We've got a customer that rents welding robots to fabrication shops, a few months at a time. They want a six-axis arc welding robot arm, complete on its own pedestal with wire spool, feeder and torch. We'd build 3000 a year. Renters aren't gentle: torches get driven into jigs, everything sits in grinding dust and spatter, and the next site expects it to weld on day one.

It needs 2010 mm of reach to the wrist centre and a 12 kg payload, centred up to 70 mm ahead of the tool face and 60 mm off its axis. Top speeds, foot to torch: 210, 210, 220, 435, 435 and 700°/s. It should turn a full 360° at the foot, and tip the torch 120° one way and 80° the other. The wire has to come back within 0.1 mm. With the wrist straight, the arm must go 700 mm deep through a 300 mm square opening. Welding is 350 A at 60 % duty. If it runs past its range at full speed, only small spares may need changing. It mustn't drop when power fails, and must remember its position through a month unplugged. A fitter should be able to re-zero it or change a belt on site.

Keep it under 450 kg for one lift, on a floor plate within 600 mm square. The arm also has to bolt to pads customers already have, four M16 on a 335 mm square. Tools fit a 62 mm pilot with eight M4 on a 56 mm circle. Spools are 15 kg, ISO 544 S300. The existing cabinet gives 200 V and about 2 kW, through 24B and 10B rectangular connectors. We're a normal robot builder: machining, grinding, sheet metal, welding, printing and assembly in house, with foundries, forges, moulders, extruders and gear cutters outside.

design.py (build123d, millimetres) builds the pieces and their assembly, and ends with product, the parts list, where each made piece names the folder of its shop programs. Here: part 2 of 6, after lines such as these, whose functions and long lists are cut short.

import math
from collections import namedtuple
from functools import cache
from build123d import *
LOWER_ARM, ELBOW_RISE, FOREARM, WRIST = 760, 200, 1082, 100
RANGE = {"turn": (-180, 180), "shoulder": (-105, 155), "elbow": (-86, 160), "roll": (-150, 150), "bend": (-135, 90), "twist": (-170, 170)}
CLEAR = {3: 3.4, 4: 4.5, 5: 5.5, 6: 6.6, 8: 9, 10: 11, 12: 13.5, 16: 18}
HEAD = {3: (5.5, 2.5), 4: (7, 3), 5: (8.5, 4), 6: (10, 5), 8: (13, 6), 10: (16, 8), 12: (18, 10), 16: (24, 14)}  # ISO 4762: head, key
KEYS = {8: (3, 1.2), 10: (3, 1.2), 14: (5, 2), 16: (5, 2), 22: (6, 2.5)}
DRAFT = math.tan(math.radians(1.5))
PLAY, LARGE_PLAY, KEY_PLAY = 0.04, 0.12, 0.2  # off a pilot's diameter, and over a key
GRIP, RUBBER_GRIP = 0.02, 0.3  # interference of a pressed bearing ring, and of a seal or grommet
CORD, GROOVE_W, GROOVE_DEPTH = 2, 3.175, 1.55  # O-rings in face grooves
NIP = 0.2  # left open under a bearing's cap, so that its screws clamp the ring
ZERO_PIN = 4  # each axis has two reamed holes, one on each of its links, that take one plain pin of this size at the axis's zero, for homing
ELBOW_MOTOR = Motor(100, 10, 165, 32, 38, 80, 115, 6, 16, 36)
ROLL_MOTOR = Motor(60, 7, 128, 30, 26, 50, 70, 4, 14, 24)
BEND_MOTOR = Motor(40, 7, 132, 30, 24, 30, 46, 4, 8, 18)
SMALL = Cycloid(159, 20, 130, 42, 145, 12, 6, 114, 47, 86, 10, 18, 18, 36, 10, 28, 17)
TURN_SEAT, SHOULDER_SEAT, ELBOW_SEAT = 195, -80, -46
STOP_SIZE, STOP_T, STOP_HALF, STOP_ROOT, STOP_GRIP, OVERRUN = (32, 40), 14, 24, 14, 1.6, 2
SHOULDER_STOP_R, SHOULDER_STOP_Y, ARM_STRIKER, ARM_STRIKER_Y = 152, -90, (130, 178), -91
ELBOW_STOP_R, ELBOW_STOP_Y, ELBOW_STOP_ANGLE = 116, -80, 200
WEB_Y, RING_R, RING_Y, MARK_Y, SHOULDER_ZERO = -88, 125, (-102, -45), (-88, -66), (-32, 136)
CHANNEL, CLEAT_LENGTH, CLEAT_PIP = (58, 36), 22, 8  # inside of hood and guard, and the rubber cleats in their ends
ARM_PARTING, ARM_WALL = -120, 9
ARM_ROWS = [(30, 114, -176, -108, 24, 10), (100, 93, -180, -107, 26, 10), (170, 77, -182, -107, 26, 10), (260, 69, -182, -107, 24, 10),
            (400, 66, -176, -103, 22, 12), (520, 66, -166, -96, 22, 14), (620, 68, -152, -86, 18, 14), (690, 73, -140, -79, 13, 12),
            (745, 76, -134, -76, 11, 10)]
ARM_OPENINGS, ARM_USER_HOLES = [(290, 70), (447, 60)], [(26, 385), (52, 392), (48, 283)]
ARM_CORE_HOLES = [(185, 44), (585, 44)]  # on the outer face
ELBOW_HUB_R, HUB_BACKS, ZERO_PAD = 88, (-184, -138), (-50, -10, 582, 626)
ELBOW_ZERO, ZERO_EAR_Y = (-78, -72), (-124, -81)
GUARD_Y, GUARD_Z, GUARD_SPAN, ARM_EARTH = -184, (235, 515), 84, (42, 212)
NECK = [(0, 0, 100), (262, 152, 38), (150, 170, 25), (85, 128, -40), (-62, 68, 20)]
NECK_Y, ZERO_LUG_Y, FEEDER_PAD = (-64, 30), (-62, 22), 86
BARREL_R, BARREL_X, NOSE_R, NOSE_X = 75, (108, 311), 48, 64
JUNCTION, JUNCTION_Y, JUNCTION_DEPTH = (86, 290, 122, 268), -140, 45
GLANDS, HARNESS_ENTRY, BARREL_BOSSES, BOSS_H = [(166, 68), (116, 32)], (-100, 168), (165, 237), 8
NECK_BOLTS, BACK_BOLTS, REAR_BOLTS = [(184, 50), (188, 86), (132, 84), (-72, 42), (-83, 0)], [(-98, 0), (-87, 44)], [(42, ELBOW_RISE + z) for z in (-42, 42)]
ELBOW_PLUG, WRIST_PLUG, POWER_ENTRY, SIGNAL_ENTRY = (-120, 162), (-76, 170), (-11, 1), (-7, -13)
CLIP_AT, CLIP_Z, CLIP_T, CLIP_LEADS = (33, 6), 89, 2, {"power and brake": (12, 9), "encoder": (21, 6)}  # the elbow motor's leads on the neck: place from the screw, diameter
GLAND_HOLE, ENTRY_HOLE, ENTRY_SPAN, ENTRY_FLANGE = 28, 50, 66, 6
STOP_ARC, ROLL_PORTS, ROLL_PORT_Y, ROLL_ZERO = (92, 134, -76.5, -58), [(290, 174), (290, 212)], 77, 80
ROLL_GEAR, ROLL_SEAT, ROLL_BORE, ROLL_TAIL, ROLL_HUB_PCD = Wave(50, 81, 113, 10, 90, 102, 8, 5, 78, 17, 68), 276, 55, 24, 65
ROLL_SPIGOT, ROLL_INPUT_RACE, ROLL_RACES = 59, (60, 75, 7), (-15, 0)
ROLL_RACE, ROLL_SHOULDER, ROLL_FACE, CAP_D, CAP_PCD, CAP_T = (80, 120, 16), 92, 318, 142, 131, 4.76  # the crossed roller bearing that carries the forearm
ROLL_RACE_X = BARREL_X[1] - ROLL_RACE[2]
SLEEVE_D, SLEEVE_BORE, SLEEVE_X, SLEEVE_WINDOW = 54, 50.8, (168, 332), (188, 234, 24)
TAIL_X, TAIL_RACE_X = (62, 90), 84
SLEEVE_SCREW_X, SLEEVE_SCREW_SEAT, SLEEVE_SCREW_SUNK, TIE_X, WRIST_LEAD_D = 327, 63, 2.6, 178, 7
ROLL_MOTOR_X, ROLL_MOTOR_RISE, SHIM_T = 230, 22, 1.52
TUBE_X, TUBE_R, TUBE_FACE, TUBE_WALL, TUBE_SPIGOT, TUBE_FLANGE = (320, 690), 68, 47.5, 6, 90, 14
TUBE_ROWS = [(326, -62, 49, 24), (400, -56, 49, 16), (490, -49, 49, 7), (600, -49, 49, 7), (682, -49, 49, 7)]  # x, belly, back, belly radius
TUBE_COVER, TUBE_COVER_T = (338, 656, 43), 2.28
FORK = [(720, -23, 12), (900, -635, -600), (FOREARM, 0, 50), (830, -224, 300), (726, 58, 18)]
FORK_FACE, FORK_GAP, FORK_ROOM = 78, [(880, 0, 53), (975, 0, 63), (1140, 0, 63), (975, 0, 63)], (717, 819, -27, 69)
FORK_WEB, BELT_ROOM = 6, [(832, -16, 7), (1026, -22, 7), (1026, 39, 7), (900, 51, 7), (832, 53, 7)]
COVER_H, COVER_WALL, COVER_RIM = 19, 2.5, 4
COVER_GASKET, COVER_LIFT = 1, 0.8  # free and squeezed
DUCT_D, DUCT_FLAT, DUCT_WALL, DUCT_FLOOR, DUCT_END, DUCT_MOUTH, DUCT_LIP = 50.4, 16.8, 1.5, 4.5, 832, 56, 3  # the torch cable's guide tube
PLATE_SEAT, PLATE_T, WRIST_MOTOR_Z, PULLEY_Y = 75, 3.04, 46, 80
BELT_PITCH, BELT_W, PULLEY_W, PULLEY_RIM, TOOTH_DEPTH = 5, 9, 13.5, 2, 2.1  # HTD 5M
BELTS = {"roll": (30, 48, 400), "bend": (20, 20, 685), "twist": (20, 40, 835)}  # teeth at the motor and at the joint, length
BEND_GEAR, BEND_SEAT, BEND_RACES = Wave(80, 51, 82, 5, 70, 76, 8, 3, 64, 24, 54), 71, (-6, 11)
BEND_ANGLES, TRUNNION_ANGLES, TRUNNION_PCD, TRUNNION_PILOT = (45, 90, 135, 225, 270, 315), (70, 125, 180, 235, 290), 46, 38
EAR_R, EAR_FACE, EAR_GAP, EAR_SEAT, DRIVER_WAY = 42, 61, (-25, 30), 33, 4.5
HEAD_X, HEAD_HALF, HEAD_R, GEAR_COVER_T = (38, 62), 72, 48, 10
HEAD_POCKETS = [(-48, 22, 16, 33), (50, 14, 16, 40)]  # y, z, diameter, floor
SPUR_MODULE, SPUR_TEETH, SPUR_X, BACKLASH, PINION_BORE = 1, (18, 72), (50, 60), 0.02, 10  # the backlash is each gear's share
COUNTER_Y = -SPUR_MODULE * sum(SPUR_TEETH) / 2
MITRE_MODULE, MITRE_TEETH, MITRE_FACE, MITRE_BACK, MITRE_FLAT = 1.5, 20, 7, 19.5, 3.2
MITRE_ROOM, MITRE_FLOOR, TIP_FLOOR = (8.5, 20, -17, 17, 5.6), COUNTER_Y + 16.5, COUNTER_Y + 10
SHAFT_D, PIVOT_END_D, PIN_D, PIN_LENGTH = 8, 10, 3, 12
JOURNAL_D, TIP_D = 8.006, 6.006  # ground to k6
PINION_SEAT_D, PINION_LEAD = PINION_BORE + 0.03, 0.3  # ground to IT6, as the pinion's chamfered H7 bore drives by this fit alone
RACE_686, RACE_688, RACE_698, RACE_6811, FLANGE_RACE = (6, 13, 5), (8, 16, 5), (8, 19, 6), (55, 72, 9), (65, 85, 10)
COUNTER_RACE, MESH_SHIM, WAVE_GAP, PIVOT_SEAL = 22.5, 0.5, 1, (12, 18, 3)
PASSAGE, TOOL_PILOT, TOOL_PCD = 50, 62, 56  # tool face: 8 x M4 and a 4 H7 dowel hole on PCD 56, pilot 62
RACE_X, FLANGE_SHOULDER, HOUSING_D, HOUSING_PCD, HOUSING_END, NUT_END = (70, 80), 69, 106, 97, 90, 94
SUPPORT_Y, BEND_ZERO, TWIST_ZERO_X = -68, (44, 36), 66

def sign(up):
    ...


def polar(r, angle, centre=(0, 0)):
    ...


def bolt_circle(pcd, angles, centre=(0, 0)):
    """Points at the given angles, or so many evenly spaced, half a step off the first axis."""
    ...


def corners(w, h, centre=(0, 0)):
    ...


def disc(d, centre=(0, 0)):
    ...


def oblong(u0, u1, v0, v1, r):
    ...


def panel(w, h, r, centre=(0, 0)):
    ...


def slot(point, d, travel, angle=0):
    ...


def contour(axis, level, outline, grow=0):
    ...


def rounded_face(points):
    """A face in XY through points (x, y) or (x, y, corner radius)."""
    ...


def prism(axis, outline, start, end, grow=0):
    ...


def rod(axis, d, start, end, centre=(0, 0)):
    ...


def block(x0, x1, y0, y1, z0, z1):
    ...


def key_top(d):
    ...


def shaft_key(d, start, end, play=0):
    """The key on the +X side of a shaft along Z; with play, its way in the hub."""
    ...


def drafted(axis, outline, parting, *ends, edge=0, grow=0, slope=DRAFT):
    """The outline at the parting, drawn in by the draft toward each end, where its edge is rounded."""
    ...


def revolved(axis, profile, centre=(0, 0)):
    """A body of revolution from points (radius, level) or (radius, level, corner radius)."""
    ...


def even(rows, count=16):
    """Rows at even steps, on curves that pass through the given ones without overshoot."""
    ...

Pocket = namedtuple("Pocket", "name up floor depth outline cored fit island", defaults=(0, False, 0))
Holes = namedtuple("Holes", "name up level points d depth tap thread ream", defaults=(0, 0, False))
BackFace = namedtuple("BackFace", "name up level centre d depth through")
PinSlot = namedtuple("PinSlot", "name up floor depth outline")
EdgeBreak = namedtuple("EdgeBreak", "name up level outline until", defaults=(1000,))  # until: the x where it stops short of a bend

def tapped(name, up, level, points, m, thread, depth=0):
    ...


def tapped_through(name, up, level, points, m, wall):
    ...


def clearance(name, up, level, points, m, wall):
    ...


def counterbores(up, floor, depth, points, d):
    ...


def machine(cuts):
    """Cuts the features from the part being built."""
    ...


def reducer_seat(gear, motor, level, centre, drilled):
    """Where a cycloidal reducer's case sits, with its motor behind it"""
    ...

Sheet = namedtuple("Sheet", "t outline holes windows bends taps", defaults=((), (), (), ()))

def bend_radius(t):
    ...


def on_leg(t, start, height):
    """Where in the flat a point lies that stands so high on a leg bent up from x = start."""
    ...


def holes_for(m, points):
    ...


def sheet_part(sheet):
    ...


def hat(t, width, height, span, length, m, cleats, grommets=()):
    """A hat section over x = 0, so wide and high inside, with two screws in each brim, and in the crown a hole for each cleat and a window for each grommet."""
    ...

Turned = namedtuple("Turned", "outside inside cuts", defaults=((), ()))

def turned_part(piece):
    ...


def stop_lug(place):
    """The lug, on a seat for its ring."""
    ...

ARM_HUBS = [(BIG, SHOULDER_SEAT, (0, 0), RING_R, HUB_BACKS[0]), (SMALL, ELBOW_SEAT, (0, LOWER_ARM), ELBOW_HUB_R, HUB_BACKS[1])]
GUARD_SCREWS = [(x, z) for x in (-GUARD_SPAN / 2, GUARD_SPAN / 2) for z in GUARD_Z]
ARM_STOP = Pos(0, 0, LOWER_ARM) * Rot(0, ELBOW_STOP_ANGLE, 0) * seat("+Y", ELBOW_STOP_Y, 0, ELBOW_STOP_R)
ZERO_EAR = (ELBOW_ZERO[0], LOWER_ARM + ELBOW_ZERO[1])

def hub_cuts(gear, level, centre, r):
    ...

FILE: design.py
LOWER_ARM_CUTS = [  # seats and threads
    *(cut for gear, level, centre, r, _ in ARM_HUBS for cut in hub_cuts(gear, level, centre, r)),
    Holes("zero hole of axis 2", "+Y", ARM_ROWS[1][3], [SHOULDER_ZERO], ZERO_PIN, 6, ream=True),
    Holes("zero hole of axis 3", "+Y", ZERO_EAR_Y[1], [ZERO_EAR], ZERO_PIN, 18, ream=True),
    clearance("way for the zero pin", "-Y", ZERO_EAR_Y[0], [ZERO_EAR], 5, ZERO_EAR_Y[1] - ZERO_EAR_Y[0] - 17),
    *[Pocket("guard boss", "-Y", GUARD_Y, 4, oblong(-58, 58, z - 36, z + 14, 10)) for z in GUARD_Z],
    tapped_through("harness guard and earth", "-Y", GUARD_Y, [*GUARD_SCREWS, ARM_EARTH], 5, 12),
    Holes("cleats", "-Y", GUARD_Y, [(0, z) for z in GUARD_Z], CLEAT_PIP, 3),
    tapped("user holes", "+Y", -101, [(side * x, z) for x, z in ARM_USER_HOLES for side in (-1, 1)], 6, 20),
]
LOWER_ARM_JIG = [clearance("fixture screws", "-Y", GUARD_Y, [(x, z) for z, d in ARM_OPENINGS for x in (9 - d / 2, d / 2 - 9)], 6, 24)]


def arm_loft(rows, wall=0):
    sections = []
    for z, half, outer, inner, r_outer, r_inner in rows:
        side = [(half - r - DRAFT * abs(y - ARM_PARTING), y, r) for y, r in ((outer + r_outer, r_outer), (inner - r_inner, r_inner))]
        crest = (half - 10, ARM_PARTING, 10)
        right = [side[0], crest, side[1]]
        sections.append(contour("Z", z, right + [(-x, y, r) for x, y, r in right[::-1]]) if not wall else
                        contour("Z", z, oblong(wall - half + 1, half - wall - 1, outer + wall, inner - wall, max(r_outer - wall, 6))))
    return Solid.make_loft(sections)


@cache
def lower_arm_skin():
    with BuildPart() as skin:
        add(arm_loft(even(ARM_ROWS, 24)))
        for gear, level, centre, r, back in ARM_HUBS:
            rim, floor, web = level - gear.flange_t + 1, level - gear.face + 7, level - gear.face - gear.web - 3
            add(drafted("Y", disc(2 * r, centre), ARM_PARTING, rim))
            add(drafted("Y", disc(2 * r, centre), ARM_PARTING, back, edge=14))
            case, screws = gear.pilot / 2 - 2, gear.out_pcd / 2 + 16
            add(revolved("Y", [(0, floor), (case - 2, floor, 4), (case, rim + 1), (0, rim + 1)], centre), mode=Mode.SUBTRACT)
            add(revolved("Y", [(0, back - 8), (screws + 13, back - 8), (screws + 3, back + 2), (screws, web, 3), (0, web)], centre), mode=Mode.SUBTRACT)
        # The striker of axis 2 and the bead above it
        add(drafted("Y", oblong(-STOP_SIZE[0] / 2, STOP_SIZE[0] / 2, *ARM_STRIKER, 4), ARM_ROWS[0][3], ARM_STRIKER_Y, edge=1))
        add(drafted("Y", slot((0, 196), 12, 52), ARM_ROWS[0][3], ARM_ROWS[0][3] + 5, edge=3))
        # The stop and the zero ear of axis 3
        add(stop_lug(ARM_STOP))
        add(drafted("Y", [(*ZERO_EAR, 8), (ZERO_EAR[0] + 20, ZERO_EAR[1] + 8, 12)], ARM_PARTING, *ZERO_EAR_Y, edge=1))
        add(drafted("Y", oblong(*ZERO_PAD, 8), -98, -80, edge=2))  # zero-mark pad
        add(drafted("Y", oblong(-42, -28, 592, 614, 4), -82, -70, edge=1))
        for outline in (*(slot((0, z), 20, GUARD_SPAN) for z in GUARD_Z), disc(16, ARM_EARTH)):
            add(drafted("Y", outline, -155, GUARD_Y - 3))
    return skin.part


@cache
def lower_arm_rooms():
    with BuildPart() as room:
        add(arm_loft([row for row in even(ARM_ROWS, 28) if 100 < row[0] < 700], ARM_WALL))
        add([rod("Y", 2 * r - 6, -200, -50, centre) for _, _, centre, r, _ in ARM_HUBS], mode=Mode.SUBTRACT)
        add(prism("Y", oblong(-30, 30, RING_R - 15, ARM_STRIKER[1] + 12, 10), ARM_PARTING - 5, ARM_STRIKER_Y), mode=Mode.SUBTRACT)  # backs the striker
        for z, d in ARM_OPENINGS:
            add(drafted("Y", disc(d + 1, (0, z)), ARM_PARTING, -70))
        for z, d in ARM_CORE_HOLES:
            add(drafted("Y", disc(d + 2, (0, z)), -135, -210))
    return [room.part]


def make_lower_arm():
    with BuildPart() as arm:
        add(lower_arm_skin())
        add(lower_arm_rooms(), mode=Mode.SUBTRACT)
        machine(LOWER_ARM_JIG + LOWER_ARM_CUTS)
    return arm.part


HARNESS_GUARD = hat(2.28, *CHANNEL, GUARD_SPAN, GUARD_Z[1] - GUARD_Z[0] + 20, 5, [z - sum(GUARD_Z) / 2 for z in GUARD_Z])


def make_harness_guard():
    return sheet_part(HARNESS_GUARD)


# ================================================================ belts and pulleys
def pulley_d(teeth):
    """Over the teeth: the belt's cords run 0.57 above them."""
    return round(teeth * BELT_PITCH / math.pi - 1.14, 2)


def belt_span(axis):
    small, large, length = BELTS[axis]
    free = length - (small + large) * BELT_PITCH / 2
    return (free + math.sqrt(free ** 2 - 2 * ((large - small) * BELT_PITCH / math.pi) ** 2)) / 4


def belt_run(axis, rise):
    return math.sqrt(belt_span(axis) ** 2 - rise ** 2)


ROLL_MOTOR_AT = (-belt_run("roll", ROLL_MOTOR_RISE), ELBOW_RISE + ROLL_MOTOR_RISE)
BEND_MOTOR_AT, TWIST_MOTOR_AT = ((FOREARM - belt_run(axis, WRIST_MOTOR_Z), WRIST_MOTOR_Z) for axis in ("bend", "twist"))
PULLEY_SCREW_Z = PULLEY_W / 2


def pulley_blank(teeth, bore, cuts=()):
    return Turned((0, (pulley_d(teeth) + 5, PULLEY_RIM), (pulley_d(teeth), PULLEY_W)), (0, (bore, PULLEY_W)), cuts)


PULLEYS = {20: pulley_blank(20, SHAFT_D), 30: pulley_blank(30, ROLL_MOTOR.shaft), 40: pulley_blank(40, PIVOT_END_D),
           48: pulley_blank(48, ROLL_SPIGOT, [clearance("hub screws", "+Z", PULLEY_W, bolt_circle(ROLL_HUB_PCD, 4), 3, PULLEY_W)])}


def pulley_bore(teeth):
    return PULLEYS[teeth].inside[1][0]


def pulley_jig(teeth):
    """The set screw's hole, down the middle of a groove onto the key."""
    r, top, at = pulley_d(teeth) / 2, key_top(pulley_bore(teeth)), [(0, PULLEY_SCREW_Z)]
    mouth = min(r, top + 15)
    return [clearance("way for the key", "+X", r, at, 4, r - mouth)] * (r > mouth) + [tapped_through("set screw", "+X", mouth, at, 3, mouth - top)]


@cache
def pulley(teeth):
    root = pulley_d(teeth) / 2 - TOOTH_DEPTH
    with BuildPart() as wheel:
        add(turned_part(PULLEYS[teeth]))
        with BuildSketch(Plane.XY.offset(PULLEY_RIM)):
            with PolarLocations(root + 4, teeth):
                SlotOverall(8, GROOVE_W)
        extrude(amount=PULLEY_W, mode=Mode.SUBTRACT)
        if pulley_bore(teeth) in KEYS:
            add(shaft_key(pulley_bore(teeth), 0, PULLEY_W, KEY_PLAY), mode=Mode.SUBTRACT)
            machine(pulley_jig(teeth))
    return wheel.part


def make_pulley_20():
    return pulley(20)


def make_pulley_30():
    return pulley(30)


def make_pulley_40():
    return pulley(40)


def make_pulley_48():
    return pulley(48)


def make_belt(axis):
    """The belt's back, from the joint's pulley at the origin to the motor's on +X; teeth left off"""
    small, large, _ = BELTS[axis]
    loop = [(0, 0, pulley_d(large) / 2), (belt_span(axis), 0, pulley_d(small) / 2)]
    with BuildPart() as belt:
        add(prism("Z", loop, 0, BELT_W, 1.7))
        add(prism("Z", loop, 0, BELT_W), mode=Mode.SUBTRACT)
    return belt.part


# ================================================================ elbow housing
ROLL_AXIS = (0, ELBOW_RISE)
JUNCTION_OUTLINE = oblong(*JUNCTION, 30)
JUNCTION_SCREWS = [(x, z) for x in (126, 188, 250) for z in (JUNCTION[2] + 5.5, JUNCTION[3] - 5.5)]
ROLL_BRACKET_SCREWS, ENTRY_SCREWS = [(277, z) for z in (160, 196)], bolt_circle(ENTRY_SPAN, (0, 180), HARNESS_ENTRY)
FEEDER_BOLTS = corners(28, 44, (-48, -14))
ELBOW_CUTS = [  # seats and threads
    *reducer_seat(SMALL, ELBOW_MOTOR, ELBOW_SEAT, (0, 0), 23),
    Holes("zero hole of axis 3", "-Y", ZERO_LUG_Y[0], [ELBOW_ZERO], ZERO_PIN, 10, ream=True),
    Pocket("junction face", "-Y", JUNCTION_Y, 3, oblong(JUNCTION[0] - 15, JUNCTION[1] + 15, JUNCTION[2] - 15, JUNCTION[3] + 15, 35)),
    tapped("junction cover", "-Y", JUNCTION_Y, JUNCTION_SCREWS, 4, 10),
    tapped("motor bracket", "-Y", JUNCTION_Y, ROLL_BRACKET_SCREWS, 5, 13),
    *[Pocket("gland seat", "+Y", NECK_Y[1] - 2, 3, disc(GLAND_HOLE + 9, p)) for p in GLANDS],
    *[Pocket("gland", "+Y", NECK_Y[1] - 14, 12, disc(GLAND_HOLE, p)) for p in GLANDS],
    *counterbores("+Y", NECK_Y[1] - 2, 3, NECK_BOLTS, 13),
    tapped("user screws", "+Y", NECK_Y[1] - 2, NECK_BOLTS, 6, 14),
    Pocket("grease port boss", "+Y", ROLL_PORT_Y, 3, oblong(272, 308, 156, 230, 10)),
    tapped("roll grease inlet and vent", "+Y", ROLL_PORT_Y, ROLL_PORTS, 6, 8, 29),
    Pocket("barrel face", "+X", BARREL_X[1] - NIP, 4, disc(2 * BARREL_R + 50, ROLL_AXIS), 80),
    Pocket("roll reducer seat", "+X", ROLL_SEAT, BARREL_X[1] - ROLL_SEAT, disc(ROLL_GEAR.flange + 1, ROLL_AXIS), 80),
    Pocket("roll bearing", "+X", ROLL_RACE_X, ROLL_RACE[2] - NIP, disc(ROLL_RACE[1], ROLL_AXIS), ROLL_GEAR.flange, True),
    tapped("bearing cap", "+X", BARREL_X[1] - NIP, bolt_circle(CAP_PCD, 12, ROLL_AXIS), 5, 13),
    Holes("zero hole of axis 4", "+X", BARREL_X[1] - NIP, [(0, ELBOW_RISE + ROLL_ZERO)], ZERO_PIN, 13, ream=True),
    Pocket("roll reducer pilot", "+X", ROLL_SEAT - 24, 24, disc(ROLL_GEAR.body, ROLL_AXIS), 80, True),
    Pocket("nose face", "-X", NOSE_X, 3, disc(2 * NOSE_R + 6, ROLL_AXIS), 60),
    Pocket("sleeve bearing", "-X", TAIL_RACE_X, TAIL_RACE_X - NOSE_X, disc(72 - GRIP, ROLL_AXIS), 60, True),
    Pocket("grommet seat", "-X", JUNCTION[0], 3, panel(ENTRY_SPAN + 20, ENTRY_HOLE + 12, 10, HARNESS_ENTRY)),
    Pocket("harness entry", "-X", JUNCTION[0] + 14, 15, disc(ENTRY_HOLE, HARNESS_ENTRY)),
    tapped("harness grommet", "-X", JUNCTION[0], ENTRY_SCREWS, 4, 10),
    *(cut for x, z in BACK_BOLTS for cut in (*counterbores("-X", x, 8, [(0, z)], 13), tapped("user screw", "-X", x, [(0, z)], 6, 8))),
    *counterbores("-X", BARREL_X[0] + 1, 5, REAR_BOLTS, 16),
    tapped("user holes", "+Z", ELBOW_RISE + BARREL_R + BOSS_H, [(x, y) for x in BARREL_BOSSES for y in (-14, 14)], 6, 10),
    Pocket("feeder pad", "+Z", FEEDER_PAD, 4, oblong(-95, 22, -78, 44, 10)),
    tapped("lead clip", "+Z", CLIP_Z, [CLIP_AT], 5, 9),
    tapped("feeder bracket", "+Z", FEEDER_PAD, FEEDER_BOLTS, 6, 10),
]
ELBOW_JIG = [tapped("roll reducer", "+X", ROLL_SEAT, bolt_circle(ROLL_GEAR.pcd, ROLL_GEAR.screws, ROLL_AXIS), 5, 12),
             tapped_through("user screws", "-X", BARREL_X[0] + 1, REAR_BOLTS, 6, 12)]


def stop_arc():
    """The rib on the neck's right side whose ends meet the lower arm's stop"""
    inner, outer, top, foot = STOP_ARC
    angles = [90 - ELBOW_STOP_ANGLE - end + side * OVERRUN for end, side in zip(RANGE["elbow"], (1, -1))]
    first, last = ([polar(r, a, polar(STOP_HALF, a + side * 90)) for r in (inner - 10, outer + 10)] for a, side in zip(angles, (1, -1)))
    wedge = Solid.extrude(Plane.XZ * rounded_face([*first, (2 * outer, outer), *last[::-1]]), (0, top - 1, 0))
    return revolved("Y", [(inner, top), (outer, top, 2), (outer + 0.5, foot), (inner - 0.5, foot)]) & wedge


@cache
def elbow_housing_skin():
    rear, front = BARREL_X
    with BuildPart() as skin:
        add(drafted("Y", NECK, 0, *NECK_Y, edge=7, grow=1))
        barrel = [(0, NOSE_X - 2), (NOSE_R - 8, NOSE_X - 2), (NOSE_R, NOSE_X - 1, 3), (NOSE_R, rear - 3, 4), (BARREL_R, rear, 12), (BARREL_R, 284, 3), (BARREL_R - 4, 290, 3),
                  (BARREL_R - 4, front + 1), (58, front + 2), (0, front + 2)]
        add(revolved("X", barrel, ROLL_AXIS))
        add(drafted("Y", JUNCTION_OUTLINE, 0, JUNCTION_Y - 2, grow=-JUNCTION_Y * DRAFT))
        top = ELBOW_RISE + BARREL_R
        for x in BARREL_BOSSES:  # bosses for the user's equipment
            add(drafted("Y", oblong(x - 12, x + 12, top - 12, top + BOSS_H, 4), 0, -24, 24, edge=2))
        add(stop_arc())
        add(drafted("Y", [(*p, 12) for p in ROLL_PORTS], 50, ROLL_PORT_Y + 2))
        add(drafted("Y", oblong(300, front + 2, top - 12, top + 22, 3), 0, -16, 16, edge=2))  # zero mark of axis 4
        add(drafted("Y", [(-62, -58, 14), (-76, -70, 12)], 0, *ZERO_LUG_Y, edge=2))  # zero mark of axis 3
        add(drafted("Y", [(196, 62, 5), (236, 140, 5)], 0, 40, edge=2))  # rib on the neck
        gusset = [(NOSE_X + 9, NOSE_R - 4, 3), (rear + 2, NOSE_R - 4, 3), (rear + 2, BARREL_R - 11, 3)]
        for angle in (0, -90):
            add(drafted("Y", gusset, 0, -5, 5, edge=2).rotate(Axis.X, angle).translate((0, *ROLL_AXIS)))
    return skin.part


@cache
def elbow_housing_rooms():
    """Barrel, junction box and neck are one room; the reducer's bore is another"""
    with BuildPart() as room:
        add(revolved("X", [(0, 30), (32, 30), (32, 116), (66, 119, 8), (66, ROLL_SEAT - 20, 5), (42, ROLL_SEAT - 20), (42, ROLL_SEAT + 2), (55, ROLL_SEAT + 2), (55, 350), (0, 350)], ROLL_AXIS))
        add(drafted("Y", oblong(JUNCTION[0] + 9, 255, JUNCTION[2] + 12, JUNCTION[3] - 12, 16), -45, JUNCTION_Y - 30, grow=2.5))
        add(drafted("Y", oblong(220, 268, 180, JUNCTION[3] - 13, 12), -66, JUNCTION_Y - 30, grow=2))  # the belt passes here round the motor's pulley
        add(prism("Y", oblong(124, 250, 142, 250, 16), -50, -20))
        add(drafted("Y", [(100, 0, 14), (240, 146, 20), (158, 150, 20), (95, 116, -40), (104, 60, 14)], 0, NECK_Y[0] + 8, NECK_Y[1] - 8, edge=5))
    y, floor = ELBOW_SEAT - 2, ELBOW_SEAT + SMALL.motor + 2
    bore = revolved("Y", [(0, y - 43), (76, y - 43), (78, y, 2), (55, y), (55, y + SMALL.room, 2), (37, y + SMALL.room), (37, floor), (72, floor, 2), (73, NECK_Y[1] - 1),
                          (72, NECK_Y[1] + 25), (0, NECK_Y[1] + 25)])
    return [room.part, bore]


def make_elbow_housing():
    with BuildPart() as housing:
        add(elbow_housing_skin())
        add(elbow_housing_rooms(), mode=Mode.SUBTRACT)
        machine(ELBOW_CUTS + ELBOW_JIG)
    return housing.part


Cover = namedtuple("Cover", "outline screws screw height edge slope")
JUNCTION_COVER = Cover(JUNCTION_OUTLINE, JUNCTION_SCREWS, 4, JUNCTION_DEPTH, 18, 0.08)


def cover_bodies(cover, side):
    """Outside and room of a die-cast cover on y = 0, with a scallop for each screw."""
    top, notch = side * cover.height, HEAD[cover.screw][0] + 5
    with BuildPart() as outside:
        add(drafted("Y", cover.outline, 0, top, edge=cover.edge, slope=cover.slope))
        add([drafted("Y", disc(notch, p), side * COVER_RIM, top + side, slope=-0.05) for p in cover.screws], mode=Mode.SUBTRACT)
    with BuildPart() as room:
        add(drafted("Y", cover.outline, 0, top - side * COVER_WALL, edge=cover.edge - COVER_WALL, grow=-COVER_WALL, slope=cover.slope))
        add([drafted("Y", disc(notch + 2 * COVER_WALL - 1, p), -side, top, slope=-0.05) for p in cover.screws], mode=Mode.SUBTRACT)
    return outside.part, room.part


def cover_jig(cover, side):
    return [clearance("screws", "+Y" if side > 0 else "-Y", side * COVER_RIM, cover.screws, cover.screw, COVER_RIM)]


def cover_part(cover, side):
    outside, room = cover_bodies(cover, side)
    with BuildPart() as shell:
        add(outside)
        add(room, mode=Mode.SUBTRACT)
        machine(cover_jig(cover, side))
    return shell.part


def gasket_face(cover):
    """A band under the cover's rim, with an eye round each screw"""
    with BuildSketch() as gasket:
        add(Face(contour("Z", 0, cover.outline)))
        add(Face(contour("Z", 0, cover.outline, -COVER_RIM)), mode=Mode.SUBTRACT)
        with Locations(*cover.screws):
            Circle(HEAD[cover.screw][0])
            Circle(CLEAR[cover.screw] / 2, mode=Mode.SUBTRACT)
        add(Face(contour("Z", 0, cover.outline)), mode=Mode.INTERSECT)
    return gasket.face()


def gasket_part(cover):
    with BuildPart() as gasket:
        extrude(gasket_face(cover), COVER_GASKET, dir=(0, 0, 1))
    return gasket.part


def make_junction_cover():
    return cover_part(JUNCTION_COVER, -1)


def make_junction_gasket():
    return gasket_part(JUNCTION_COVER)


# The reducer only turns the hub. The forearm's screws clamp the bearing's inner ring on the hub, and the cap its outer ring in the barrel:
# 175 N m of tilt at rest, against the 2060 that the bearing takes
HUB_SEAT, HUB_END, HUB_GRIP = ROLL_SEAT + ROLL_GEAR.face, ROLL_FACE - 0.5, 18
HUB_SCREWS, TUBE_SCREWS = bolt_circle(ROLL_GEAR.out_pcd, range(0, 360, 30)), bolt_circle(ROLL_GEAR.out_pcd, 12)
ROLL_HUB = Turned((HUB_SEAT - 3, (ROLL_SHOULDER, ROLL_RACE_X), (ROLL_RACE[0] + GRIP / 2, BARREL_X[1] - 0.5), (ROLL_GEAR.output - PLAY, HUB_END)),
                  (HUB_SEAT - 3, (ROLL_GEAR.output, HUB_SEAT), (ROLL_BORE, HUB_END)),
                  [clearance("reducer screws", "+Z", HUB_END, HUB_SCREWS, 4, HUB_END - HUB_SEAT), *counterbores("+Z", HUB_SEAT + HUB_GRIP, HUB_END - HUB_SEAT - HUB_GRIP, HUB_SCREWS, 7.5),
                   tapped("forearm screws", "+Z", HUB_END, TUBE_SCREWS, 5, 12)])
ROLL_BEARING_CAP = Sheet(CAP_T, disc(CAP_D), [(0, 0, 110), *holes_for(5, bolt_circle(CAP_PCD, 12))])


def make_roll_hub():
    return turned_part(ROLL_HUB)


def make_roll_bearing_cap():
    return sheet_part(ROLL_BEARING_CAP)


# The roll motor's bracket: its flat x runs to the robot's right, its y downward
BRACKET_T = 4.76
BRACKET_BEND = SHIM_T - JUNCTION_Y - bend_radius(BRACKET_T)
BRACKET_MOTOR, BRACKET_PLUG, BRACKET_WRIST_PLUG = ((-y, -z) for y, z in (ROLL_MOTOR_AT, ELBOW_PLUG, WRIST_PLUG))
PLUG_SIZE, PLUG_H, PLUG_EAR, PLUG_SCREWS = (64, 34), 44, 4, [(-22, 22), (2, 22)]
WRIST_PLUG_SIZE, WRIST_PLUG_SCREWS = (20, 18), [(0, -14), (0, 14)]
BRACKET_PLUG_SCREWS = [(x + u, y - v) for (x, y), screws in ((BRACKET_PLUG, PLUG_SCREWS), (BRACKET_WRIST_PLUG, WRIST_PLUG_SCREWS)) for u, v in screws]
BRACKET_TOE = on_leg(BRACKET_T, BRACKET_BEND, 54)  # the leg leaves the pulley and the belt's upper span in reach
ROLL_MOTOR_BRACKET = Sheet(
    BRACKET_T, [(69, -251, 4), (127, -251, 4), (133, -206, -2), (BRACKET_TOE - 4, -200, 4), (BRACKET_TOE - 4, -154, 4), (69, -154, 4)],
    holes_for(5, [(on_leg(BRACKET_T, BRACKET_BEND, x - ROLL_MOTOR_X), -z) for x, z in ROLL_BRACKET_SCREWS]),
    [disc(ROLL_MOTOR.pilot + 0.4, BRACKET_MOTOR)], [(BRACKET_BEND, 90)],
    [tapped_through("motor and plugs", "+Z", BRACKET_T, bolt_circle(ROLL_MOTOR.pcd, 4, BRACKET_MOTOR) + BRACKET_PLUG_SCREWS, 4, BRACKET_T)])
# The shim under the bracket's leg goes in after the belt, and is picked, from 0.5 to 3 thick, to tension it
BELT_SHIM = Sheet(SHIM_T, oblong(269, 284, 150, 204, 3), holes_for(5, ROLL_BRACKET_SCREWS))


def make_roll_motor_bracket():
    return sheet_part(ROLL_MOTOR_BRACKET)


def make_belt_shim():
    return sheet_part(BELT_SHIM)

# One screw keys the sleeve and the guide tube to the forearm. Its head seats on the casting, and its tip ends in a blind hole in the guide tube's floor
# To change the roll belt: torch cable and that screw out, guide tube 110 forward, motor bracket off, wrist plug apart.
WINDOW_OUTLINE = oblong(-SLEEVE_WINDOW[2] / 2, SLEEVE_WINDOW[2] / 2, *SLEEVE_WINDOW[:2], 8)
ROLL_SLEEVE = Turned((SLEEVE_X[0], (SLEEVE_D - PLAY, SLEEVE_X[1])), (SLEEVE_X[0], (SLEEVE_BORE, SLEEVE_X[1])),
                     [Pocket("window for the wrist leads", "+Y", 18, 11, WINDOW_OUTLINE), Holes("sleeve screw", "-Y", -SLEEVE_D / 2, [(0, SLEEVE_SCREW_X)], 6, 3)])
TAIL_BUSH = Turned((TAIL_X[0], (RACE_6811[0] + GRIP, TAIL_RACE_X), (59, TAIL_X[1])), (TAIL_X[0], (SLEEVE_BORE, TAIL_X[1])))  # carries the guide tube in its bearing and seal
GUIDE_TUBE_CUTS = [Pocket("sleeve screw", "-Y", SLEEVE_SCREW_SUNK - DUCT_D / 2, SLEEVE_SCREW_SUNK, disc(6, (0, SLEEVE_SCREW_X)))]  # flat-bottomed, so that the floor stays smooth for the torch cable


def make_roll_sleeve():
    return turned_part(ROLL_SLEEVE)


def make_tail_bush():
    return turned_part(TAIL_BUSH)


def duct_section(grow=0):
    """Round, with a flat on top: the wrist motors and their leads lie over the flat, walled off from the torch cable. The bore has a flat floor too."""
    with BuildSketch() as section:
        Circle(DUCT_D / 2 + grow)
        with Locations((0, DUCT_FLAT + grow)):
            Rectangle(2 * DUCT_D, DUCT_D, align=(Align.CENTER, Align.MIN), mode=Mode.SUBTRACT)
        fillet(section.vertices().group_by(Axis.Y)[-1], 5 + grow)
        if grow <= -DUCT_WALL:
            with Locations((0, DUCT_FLOOR - DUCT_WALL - DUCT_D / 2 - grow)):
                Rectangle(2 * DUCT_D, DUCT_D, align=(Align.CENTER, Align.MAX), mode=Mode.SUBTRACT)
            fillet(section.vertices().group_by(Axis.Y)[0], 5)
    return section.face()


def duct(start, end, grow=0):
    return Solid.extrude(Pos(0, 0, start) * duct_section(grow), (0, 0, end - start))


def make_guide_tube():
    with BuildPart() as tube:
        add(duct(TAIL_X[0], DUCT_END))
        add(duct(TAIL_X[0], DUCT_END, -DUCT_WALL), mode=Mode.SUBTRACT)
        machine(GUIDE_TUBE_CUTS)
    return tube.part


def make_guide_bush():
    """Seals the guide tube in the fork's front wall; its lip, from z = 0, covers the tube's edge"""
    with BuildPart() as bush:
        add(rod("Z", DUCT_MOUTH + 2 * RUBBER_GRIP, -12, DUCT_LIP))
        add([duct(-12, 0, -RUBBER_GRIP / 2), duct(0, DUCT_LIP, -DUCT_WALL - 0.5)], mode=Mode.SUBTRACT)
    return bush.part


def make_sleeve_plug():
    """Stops the gap over the guide tube's flat at the rear, and so turns the tail bush with the tube; its lip, up to z = 0, covers the edges of both"""
    with BuildPart() as plug:
        add(rod("Z", SLEEVE_D, -DUCT_LIP, 0))
        add(rod("Z", SLEEVE_BORE + RUBBER_GRIP, 0, 10) & block(-17.5, 17.5, DUCT_FLAT - RUBBER_GRIP / 2, SLEEVE_D, 0, 10))
        add(duct(-DUCT_LIP, 0, -DUCT_WALL - 0.5), mode=Mode.SUBTRACT)
    return plug.part


# ================================================================ forearm tube
TUBE_COVER_SCREWS = [(TUBE_COVER[0] + 27 + 66 * k, z) for k in range(5) for z in (-36, 36)]
TUBE_WINDOW = oblong(TUBE_COVER[0] + 14, TUBE_COVER[1] - 14, -30, 30, 20)
FORK_BOLTS, FORK_DOWEL = bolt_circle(122, (66, 90, 114, 246, 270, 294)), (56, 0)
TUBE_CUTS = [  # seats and threads
    *(cut for up in ("+Y", "-Y") for cut in (
        Pocket("cover face", up, sign(up) * TUBE_FACE, 22, oblong(TUBE_COVER[0] - 2, TUBE_COVER[1] + 2, -70, 70, 10)),
        tapped_through("cover screws", up, sign(up) * TUBE_FACE, TUBE_COVER_SCREWS, 3, 7))),
    Pocket("root face", "-X", TUBE_X[0], 13, disc(2 * ROLL_ZERO + 22), island=ROLL_SHOULDER),
    Pocket("land for the bearing", "-X", BARREL_X[1], 4, disc(100), 45),
    Pocket("hub pilot", "-X", ROLL_FACE, ROLL_FACE - BARREL_X[1], disc(ROLL_GEAR.output), 45, True),
    Pocket("sleeve seat", "-X", SLEEVE_X[1] + 3, SLEEVE_X[1] + 3 - ROLL_FACE, disc(SLEEVE_D), 45, True),
    clearance("sleeve screw", "-Z", -TUBE_R, [(SLEEVE_SCREW_X, 0)], 6, TUBE_R - 40.5),
    *counterbores("-Z", -SLEEVE_SCREW_SEAT, TUBE_R - SLEEVE_SCREW_SEAT + 1, [(SLEEVE_SCREW_X, 0)], 11),
    tapped_through("sleeve screw", "-Z", -40, [(SLEEVE_SCREW_X, 0)], 6, 40.5 - PASSAGE / 2),
    BackFace("screw seats", "-X", SLEEVE_X[1], (0, 0), 79, 4, SLEEVE_D),
    clearance("hub screws", "-X", ROLL_FACE, TUBE_SCREWS, 5, 16),
    Holes("zero hole of axis 4", "-X", TUBE_X[0], [(0, ROLL_ZERO)], ZERO_PIN, 11, ream=True),
    Pocket("fork face", "+X", TUBE_X[1], 4, disc(2 * TUBE_R + 14), 70),
    Pocket("fork pilot", "+X", TUBE_X[1] - 7, 7, disc(TUBE_SPIGOT), 70, True),
    clearance("fork screws", "+X", TUBE_X[1], FORK_BOLTS, 6, TUBE_FLANGE),
    Holes("dowel", "+X", TUBE_X[1], [FORK_DOWEL], 6, 10, ream=True),
    *[Pocket("screw seats", up, sign(up) * 50, 20, oblong(640, TUBE_X[1] - TUBE_FLANGE, -37, 37, 6)) for up in ("+Z", "-Z")],
]


def tube_loft(wall):
    sections, half = [], TUBE_FACE + 2
    for x, belly, back, r in even(TUBE_ROWS, 10):
        left = [(half - r, belly + r, r), (half - 7, back - 7, 7)]
        outline = [(0, belly + 29, 30), *left, (0, back - 29, 30), *((-y, z, r) for y, z, r in left[::-1])]
        side, low = TUBE_FACE - wall - 1, 0.75 * r
        inside = [(low - side, belly + wall + low, low), (side - low, belly + wall + low, low), (side - 5, back - wall - 5, 5), (5 - side, back - wall - 5, 5)]
        sections.append(contour("X", x, inside if wall else outline))
    return Solid.make_loft(sections)


@cache
def forearm_tube_skin():
    rear, front = TUBE_X
    with BuildPart() as skin:
        add(tube_loft(0))
        add(revolved("X", [(0, rear - 13), (48, rear - 11), (49, rear - 3), (TUBE_R, rear - 1), (TUBE_R, rear + 14, 4), (44, rear + 40), (0, rear + 40)]))
        add(drafted("Y", oblong(rear - 2.5, rear + 9, TUBE_R - 8, ROLL_ZERO + 6, 3), 0, -9, 9, edge=2))  # zero mark of axis 4
        add(revolved("X", [(0, front - 42), (44, front - 42), (TUBE_R, front - 12, 8), (TUBE_R, front + 1), (0, front + 4)]))
    return skin.part


@cache
def forearm_tube_rooms():
    with BuildPart() as room:
        add(tube_loft(TUBE_WALL))
        add(block(SLEEVE_X[1] + 2, TUBE_X[1] - 22, -80, 80, -80, 80), mode=Mode.INTERSECT)
        add(rod("X", PASSAGE, 280, 345))
        add(rod("X", 78, 655, 725))
        add(drafted("Y", TUBE_WINDOW, 0, -70, 70))
    return [room.part]


def make_forearm_tube():
    with BuildPart() as tube:
        add(forearm_tube_skin())
        add(forearm_tube_rooms(), mode=Mode.SUBTRACT)
        machine(TUBE_CUTS)
    return tube.part


TUBE_COVER_OUTLINE = oblong(*TUBE_COVER[:2], -TUBE_COVER[2], TUBE_COVER[2], 26)
FOREARM_COVER = Sheet(TUBE_COVER_T, TUBE_COVER_OUTLINE, holes_for(3, TUBE_COVER_SCREWS),
                      taps=[EdgeBreak("rim", up, level, TUBE_COVER_OUTLINE) for up, level in (("+Z", TUBE_COVER_T), ("-Z", 0))])
FOREARM_GASKET = FOREARM_COVER._replace(t=COVER_GASKET, windows=[TUBE_WINDOW], taps=())


def make_forearm_cover():
    return sheet_part(FOREARM_COVER)


def make_forearm_gasket():
    return sheet_part(FOREARM_GASKET)


# ================================================================ fork
PIVOT, FORK_ZERO = (FOREARM, 0), (FOREARM + BEND_ZERO[0], BEND_ZERO[1])
FORK_COVER_SCREWS = [(735, -30.5), (815, -30.5), (895, -30.5), (990, -36.5), *bolt_circle(91, (-80, 0, 80), PIVOT), (990, 55.5), (890, 66), (768, 71.5), (712.5, -10)]
FORK_COVER = Cover(FORK, FORK_COVER_SCREWS, 3, COVER_H, 6, 0.12)
PLATE_SLOTS = [(-13, -37), (13, -37)]


def plate_screws(motor_at):
    return [(motor_at[0] + u, motor_at[1] + v) for u, v in PLATE_SLOTS]


FORK_CUTS = [  # seats and threads
    *(cut for up, motor_at in (("+Y", BEND_MOTOR_AT), ("-Y", TWIST_MOTOR_AT)) for cut in (
        Pocket("cover face", up, sign(up) * FORK_FACE, 3, oblong(690, FOREARM + 70, -70, 95, 35)),
        Pocket("motor plate seat", up, sign(up) * PLATE_SEAT, FORK_FACE - PLATE_SEAT, oblong(FORK_ROOM[0] - 1, FORK_ROOM[1] + 1, 0, FORK_ROOM[3] - 1, 6)),
        tapped("cover screws", up, sign(up) * FORK_FACE, FORK_COVER_SCREWS, 3, 8),
        tapped_through("motor plate", up, sign(up) * PLATE_SEAT, plate_screws(motor_at), 4, 9))),
    Pocket("bend reducer seat", "+Y", BEND_SEAT, FORK_FACE - BEND_SEAT, disc(BEND_GEAR.flange + 1, PIVOT), 50),
    Pocket("bend reducer pilot", "+Y", EAR_FACE, BEND_SEAT - EAR_FACE, disc(BEND_GEAR.body, PIVOT), 50, True),
    tapped_through("bend reducer", "+Y", BEND_SEAT, bolt_circle(BEND_GEAR.pcd, BEND_GEAR.screws, PIVOT), 3, 9),
    Pocket("bearing shoulder", "-Y", -EAR_FACE, FORK_FACE - EAR_FACE, disc(RACE_6811[1] - 4, PIVOT), 50),
    Pocket("support bearing", "-Y", SUPPORT_Y, FORK_FACE + SUPPORT_Y, disc(RACE_6811[1] - GRIP, PIVOT), 50, True),
    Pocket("spigot face", "-X", TUBE_X[1] - 5, 5, disc(TUBE_SPIGOT + 16), 70),
    Pocket("flange face and spigot", "-X", TUBE_X[1], 10, disc(2 * TUBE_R + 14), fit=True, island=TUBE_SPIGOT - PLAY),
    tapped("tube screws", "-X", TUBE_X[1], FORK_BOLTS, 6, 13),
    Holes("dowel", "-X", TUBE_X[1], [FORK_DOWEL], 6, 10, ream=True),
    Holes("zero hole of axis 5", "-Y", -FORK_FACE, [FORK_ZERO], ZERO_PIN, FORK_FACE - EAR_FACE, ream=True),
]


def prong_gap(grow):
    return Solid.make_loft([contour("Z", z, FORK_GAP, grow + flare) for z, flare in ((-80, 0), (62, 0), (95, 14))], ruled=True)


@cache
def fork_skin():
    x = TUBE_X[1]
    with BuildPart() as skin:
        add(drafted("Y", FORK, 0, -FORK_FACE - 2, FORK_FACE + 2, grow=FORK_FACE * DRAFT))
        add(revolved("X", [(0, x - 9), (47, x - 6), (48, x - 3), (TUBE_R, x - 1), (TUBE_R, x + 16, 10), (42, x + 62, 60), (30, x + 105), (0, x + 105)]))
        add(drafted("Y", [(*polar(36, 40, PIVOT), 13), (*FORK_ZERO, 7)], -EAR_FACE, -FORK_FACE - 2))  # zero ear of axis 5
        web = prong_gap(FORK_WEB)
        add([drafted("Y", BELT_ROOM, 90 * side, 34 * side, edge=3).cut(web) for side in (1, -1)], mode=Mode.SUBTRACT)
    return skin.part


@cache
def fork_rooms():
    """The motor room, the guide tube's passage and the gap between the prongs."""
    x0, x1, z0, z1 = FORK_ROOM
    with BuildPart() as room:
        add(drafted("Y", oblong(x0, x1, z0 - 1, z1, 8), 0, -66, 66, edge=5, grow=1))
        add(drafted("Y", oblong(x0, x1, 17, z1 - 1, 4), 0, -100, 100, grow=2))
        add(rod("X", DUCT_MOUTH, 650, 860))
        add(prong_gap(0))
        add(drafted("Y", disc(58, PIVOT), 0, -100, 100))
        add(revolved("X", [(0, 650), (38, 650), (38, x0 - 6), (24, x0 + 10), (0, x0 + 10)]))
    return [room.part]


def make_fork():
    with BuildPart() as fork:
        add(fork_skin())
        add(fork_rooms(), mode=Mode.SUBTRACT)
        machine(FORK_CUTS)
    return fork.part


def make_left_fork_cover():
    return cover_part(FORK_COVER, 1)


def make_right_fork_cover():
    return cover_part(FORK_COVER, -1)


def make_fork_gasket():
    return gasket_part(FORK_COVER)


WRIST_MOTOR_SCREWS = bolt_circle(BEND_MOTOR.pcd, 4)
MOTOR_PLATE = Sheet(PLATE_T, oblong(-23, 23, -45, 21.5, 6), [(0, 0, BEND_MOTOR.pilot + 0.4), *holes_for(4, WRIST_MOTOR_SCREWS)],
                    [slot(p, CLEAR[4], 4) for p in PLATE_SLOTS])  # the slots tension the belt


def make_motor_plate():
    return sheet_part(MOTOR_PLATE)


# ================================================================ wrist
COUNTER = (COUNTER_Y, 0)
HEAD_SCREWS, HEAD_DOWELS = corners(60, 112), [(-44, -38), (44, 38)]
# The dowel beside the countershaft locates the gear cover. The other only clocks it, in a slot that points at the first
DOWEL_TRAVEL, DOWEL_ANGLE = 1, math.degrees(math.atan2(HEAD_DOWELS[1][1], HEAD_DOWELS[1][0]))
BEND_FACE, COVER_END = BEND_SEAT - BEND_GEAR.face, HEAD_X[1] + GEAR_COVER_T
GEAR_INLET, GEAR_VENT = ("-X", -EAR_R, [COUNTER]), ("+Y", EAR_FACE, [(55, 0)])  # grease goes from the mitres through the open 698 to the spur gears
WRIST_CUTS = [  # seats and threads
    Pocket("cover face", "+X", HEAD_X[1], 4, panel(160, 180, 35)),
    Pocket("gear room", "+X", SPUR_X[0] - 2, HEAD_X[1] - SPUR_X[0] + 2, disc(78), 45),
    Pocket("pinion room", "+X", SPUR_X[0] - 2, HEAD_X[1] - SPUR_X[0] + 2, disc(23, COUNTER)),
    Pocket("passage", "+X", HEAD_X[0] - 8, 18, disc(57), 45),
    Pocket("rear seal", "+X", SPUR_X[0] - 8, 6, disc(63), 45, True),
    Holes("countershaft", "+X", SPUR_X[0] - 2, [COUNTER], 14, 30),
    Pocket("countershaft bearing", "+X", COUNTER_RACE - WAVE_GAP, SPUR_X[0] - 2 - COUNTER_RACE + WAVE_GAP, disc(RACE_698[1], COUNTER), 0, True),
    tapped("gear cover", "+X", HEAD_X[1], HEAD_SCREWS, 4, 12),
    Holes("dowels", "+X", HEAD_X[1], HEAD_DOWELS, 4, 8, ream=True),
    *[Pocket("ear face", up, sign(up) * EAR_FACE, 5, oblong(-70, 90, -80, 80, 35)) for up in ("+Y", "-Y")],
    Pocket("room for the reducer", "+Y", BEND_FACE + 4, EAR_FACE - BEND_FACE - 4, disc(BEND_GEAR.body + 2)),
    Pocket("reducer pilot", "+Y", BEND_FACE, 4, disc(BEND_GEAR.output), 0, True),
    Pocket("ear bore", "+Y", EAR_GAP[1] - 1, BEND_FACE - EAR_GAP[1] + 1, disc(40)),
    BackFace("screw seats", "+Y", EAR_SEAT, (0, 0), 63, 4, 40),
    clearance("reducer screws", "+Y", BEND_FACE, bolt_circle(BEND_GEAR.out_pcd, BEND_ANGLES), 4, 17),
    tapped("grease vent", *GEAR_VENT, 6, 8, 24),
    Pocket("trunnion pilot", "-Y", TIP_FLOOR, EAR_FACE + TIP_FLOOR, disc(TRUNNION_PILOT), 0, True),
    Pocket("mitre room", "-Y", MITRE_FLOOR, EAR_FACE + MITRE_FLOOR, oblong(*MITRE_ROOM)),
    Pocket("pivot shaft bearing", "-Y", TIP_FLOOR + RACE_686[2] + WAVE_GAP, RACE_686[2] + WAVE_GAP, disc(RACE_686[1]), 0, True),
    tapped("trunnion", "-Y", -EAR_FACE, bolt_circle(TRUNNION_PCD, TRUNNION_ANGLES), 3, 8),
    Holes("way for the driver", "-Y", -EAR_FACE, bolt_circle(BEND_GEAR.out_pcd, BEND_ANGLES), DRIVER_WAY, 37),
    Holes("zero hole of axis 5", "-Y", -EAR_FACE, [BEND_ZERO], ZERO_PIN, 8, ream=True),
]
WRIST_JIG = [tapped("grease inlet", *GEAR_INLET, 6, 8, 25)]


@cache
def wrist_body_skin():
    rear, front = HEAD_X
    side = [(rear - 14, -61, -14), (rear + 8, -HEAD_HALF, 8), (front + 10, -HEAD_HALF, 8)]
    right, left = EAR_GAP
    with BuildPart() as skin:
        add(drafted("X", panel(2 * EAR_FACE + 9, 2 * HEAD_HALF, HEAD_R), front + 2, -EAR_R - 4))
        add(prism("Y", [(0, 0, EAR_R), *side, *((x, -z, r) for x, z, r in side[::-1])], -80, 80), mode=Mode.INTERSECT)
        add(prism("Z", [(-70, right + 3, 6), (rear - 6, right + 6, 6), (rear - 6, left - 6, 6), (-70, left - 3, 6)], -90, 90), mode=Mode.SUBTRACT)
    return skin.part


@cache
def wrist_body_rooms():
    """As cast: the bores of the left and the right ear, the gear room, and pockets that even out the head."""
    rear, front = HEAD_X
    return [revolved("Y", [(0, 20), (17.5, 20), (18, BEND_FACE + 2), (30, BEND_FACE + 2, 2), (32, 110), (0, 110)]), drafted("Y", disc(TRUNNION_PILOT - 1), -110, TIP_FLOOR - 2),
            revolved("X", [(0, rear - 1), (23, rear - 1), (24, SPUR_X[0]), (36, SPUR_X[0], 2), (37, front + 3), (0, front + 3)]),
            *(drafted("X", disc(d, (y, side * z)), front + 3, floor, edge=3, slope=0.04) for y, z, d, floor in HEAD_POCKETS for side in (1, -1))]


def make_wrist_body():
    with BuildPart() as wrist:
        add(wrist_body_skin())
        add(wrist_body_rooms(), mode=Mode.SUBTRACT)
        machine(WRIST_CUTS + WRIST_JIG)
    return wrist.part


GEAR_COVER_OUTLINE = panel(2 * EAR_FACE, 2 * HEAD_HALF, HEAD_R - 5)
HOUSING_SCREWS = bolt_circle(HOUSING_PCD, 8)
GEAR_COVER_CUTS = [
    Pocket("passage", "+X", HEAD_X[1] - 1, GEAR_COVER_T + 1, disc(70)),
    Pocket("relief for the inner ring", "+X", RACE_X[0] - 0.5, 2.5, disc(79), 66),
    Pocket("flange bearing", "+X", RACE_X[0], COVER_END - RACE_X[0], disc(FLANGE_RACE[1] + 0.4), 66),
    clearance("cover screws", "+X", COVER_END, HEAD_SCREWS, 4, GEAR_COVER_T),
    tapped_through("bearing housing", "+X", COVER_END, HOUSING_SCREWS, 3, GEAR_COVER_T),
    Pocket("relief for the countershaft", "-X", HEAD_X[1] + 6, 6, disc(12, COUNTER)),
    Pocket("countershaft bearing", "-X", HEAD_X[1] + RACE_688[2] + MESH_SHIM, RACE_688[2] + MESH_SHIM, disc(RACE_688[1], COUNTER), 0, True),
    Holes("locating dowel", "-X", HEAD_X[1], HEAD_DOWELS[:1], 4, 7.5, ream=True),
    PinSlot("slot for the clocking dowel", "-X", HEAD_X[1] + 6, 6, slot(HEAD_DOWELS[1], 4 + PLAY / 2, DOWEL_TRAVEL, DOWEL_ANGLE)),
]
TWIST_ZERO = ("+Y", EAR_FACE, [(TWIST_ZERO_X, 0)])
GEAR_COVER_JIG = [Holes("zero hole of axis 6", *TWIST_ZERO, ZERO_PIN, 27, ream=True), tapped("its plug", *TWIST_ZERO, 5, 6.5)]


def make_gear_cover():
    with BuildPart() as cover:
        add(prism("X", GEAR_COVER_OUTLINE, HEAD_X[1], COVER_END))
        machine(GEAR_COVER_CUTS + GEAR_COVER_JIG)
    return cover.part


def half_tooth(module, teeth, r):
    """Half the angle that a 20 degree involute tooth fills at radius r."""
    involute = lambda a: math.tan(a) - a
    pressure, pitch_r = math.radians(20), module * teeth / 2
    flank = math.acos(min(pitch_r * math.cos(pressure) / r, 1))
    return math.degrees((math.pi * module / 2 - BACKLASH) / (2 * pitch_r) + involute(pressure) - involute(flank))


def tooth_gaps(teeth):
    """What the hob takes from a spur gear of the twist axis; a tooth stands on +X."""
    pitch_r = SPUR_MODULE * teeth / 2
    root, tip = pitch_r - 1.25 * SPUR_MODULE, pitch_r + 1.3 * SPUR_MODULE
    start = max(pitch_r * math.cos(math.radians(20)), root + 0.2)
    a, b = ([(*polar(r, way * (180 / teeth - half_tooth(SPUR_MODULE, teeth, r))), SPUR_X[0]) for r in (root, start, pitch_r, tip)] for way in (1, -1))
    rim = Wire([Edge.make_line(a[0], a[1]), Edge.make_three_point_arc(*a[1:]), Edge.make_line(a[3], b[3]),
                Edge.make_three_point_arc(*b[:0:-1]), Edge.make_line(b[1], b[0]), Edge.make_line(b[0], a[0])])
    gap = Solid.extrude(Face(rim), (0, 0, SPUR_X[1] - SPUR_X[0]))
    return [gap.rotate(Axis.Z, (k + 0.5) * 360 / teeth) for k in range(teeth)]


def mitre_flat(start, end):
    return Pocket("flat for the mitre gear", "+X", MITRE_FLAT, SHAFT_D / 2 - MITRE_FLAT + 0.2, oblong(-7, 7, start - 4, end, 3.5))


# Each shaft has two bearings, tight on it and sliding in their bores. A wave washer loads both toward a shim, which takes the mitre's thrust
# and is picked, from 0.3 to 0.7, for 0.02 of play in the mitres.
# No flank is quenched after it is cut. The pinion is hardened and ground; the flange, of bar tempered to 30 HRC, is hobbed last on its ground seats, and bears 580 MPa of 770 at rated torque.
# The two run out by 0.035 together, and their 0.04 of backlash leaves room for 0.055. As set, the train has 3 to 5 minutes of arc at the flange: 0.05 either way at the wire.
NUT_THREAD, NUT_PITCH = 64, 1
PIVOT_END = PULLEY_Y + PULLEY_W
PIVOT_RACE, PIVOT_TIP, TOOL_DOWEL = MITRE_BACK - COUNTER_Y, -TIP_FLOOR - RACE_686[2], (0, TOOL_PCD / 2)
KEY_SEAT = Pocket("key seat", "+X", key_top(PIVOT_END_D) - KEYS[PIVOT_END_D][0], 2, [(0, PULLEY_Y + PULLEY_SCREW_Z + z, KEYS[PIVOT_END_D][0] / 2) for z in (-3.5, 3.5)])
HOLLOW_FLANGE = Turned((SPUR_X[0] - 9, (55, SPUR_X[0]), (SPUR_MODULE * (SPUR_TEETH[1] + 2), SPUR_X[1]), (FLANGE_SHOULDER, RACE_X[0]), (65 + GRIP, RACE_X[1] - 0.5),
                        (NUT_THREAD - 1.6, RACE_X[1] + 2.65), (NUT_THREAD, NUT_END), (TOOL_PILOT - PLAY, WRIST)), (SPUR_X[0] - 9, (PASSAGE, WRIST)),
                       [tapped("tool screws", "+Z", WRIST, bolt_circle(TOOL_PCD, 8), 4, 9), Holes("tool dowel", "+Z", WRIST, [TOOL_DOWEL], 4, 7, ream=True)])
HOLLOW_FLANGE_JIG = [Holes("zero hole of axis 6", "+X", FLANGE_SHOULDER / 2, [(0, TWIST_ZERO_X)], ZERO_PIN, 6, ream=True)]
COUNTERSHAFT = Turned((11, (SHAFT_D - PLAY / 2, MITRE_BACK), (JOURNAL_D, COUNTER_RACE + RACE_698[2]), (10.4, COUNTER_RACE + RACE_698[2] + 1), (13, SPUR_X[0]),
                       (PINION_SEAT_D, HEAD_X[1]), (JOURNAL_D, HEAD_X[1] + RACE_688[2])), cuts=[mitre_flat(11, MITRE_BACK)])
PIVOT_SHAFT = Turned((PIVOT_TIP, (TIP_D, -TIP_FLOOR), (SHAFT_D - PLAY / 2, PIVOT_RACE), (JOURNAL_D, PIVOT_RACE + RACE_698[2]), (10.4, PIVOT_RACE + RACE_698[2] + 1),
                      (PIVOT_SEAL[0], PULLEY_Y), (PIVOT_END_D - PLAY / 2, PIVOT_END)), cuts=[mitre_flat(-TIP_FLOOR + 3, PIVOT_RACE), KEY_SEAT])
TRUNNION_SCREWS, TRUNNION_END, TRUNNION_GRIP = bolt_circle(TRUNNION_PCD, TRUNNION_ANGLES), PULLEY_Y - 1, 14
TRUNNION = Turned((EAR_FACE - 3, (TRUNNION_PILOT - PLAY, EAR_FACE), (RACE_6811[0] + GRIP / 2, RACE_6811[2] - SUPPORT_Y), (59, TRUNNION_END)),
                  (EAR_FACE - 3, (35, EAR_FACE + 1), (RACE_698[1], PIVOT_RACE + RACE_698[2] + MESH_SHIM), (15, TRUNNION_END - 4), (PIVOT_SEAL[1], TRUNNION_END)),
                  [clearance("screws", "+Z", TRUNNION_END, TRUNNION_SCREWS, 3, TRUNNION_END - EAR_FACE), *counterbores("+Z", EAR_FACE + TRUNNION_GRIP, 4, TRUNNION_SCREWS, 6)])
# It is shifted toward the pinion until the spur gears have 0.01 of play at the tightest place of a whole turn; then its screws clamp the outer ring against the gear cover.
BEARING_HOUSING = Turned((COVER_END + NIP, (HOUSING_D, HOUSING_END)), (COVER_END + NIP, (FLANGE_RACE[1], RACE_X[1]), (79, RACE_X[1] + 3), (88, HOUSING_END)),
                         [clearance("screws", "+Z", HOUSING_END, HOUSING_SCREWS, 3, HOUSING_END - COVER_END), *counterbores("+Z", HOUSING_END - 5, 5, HOUSING_SCREWS, 6)])
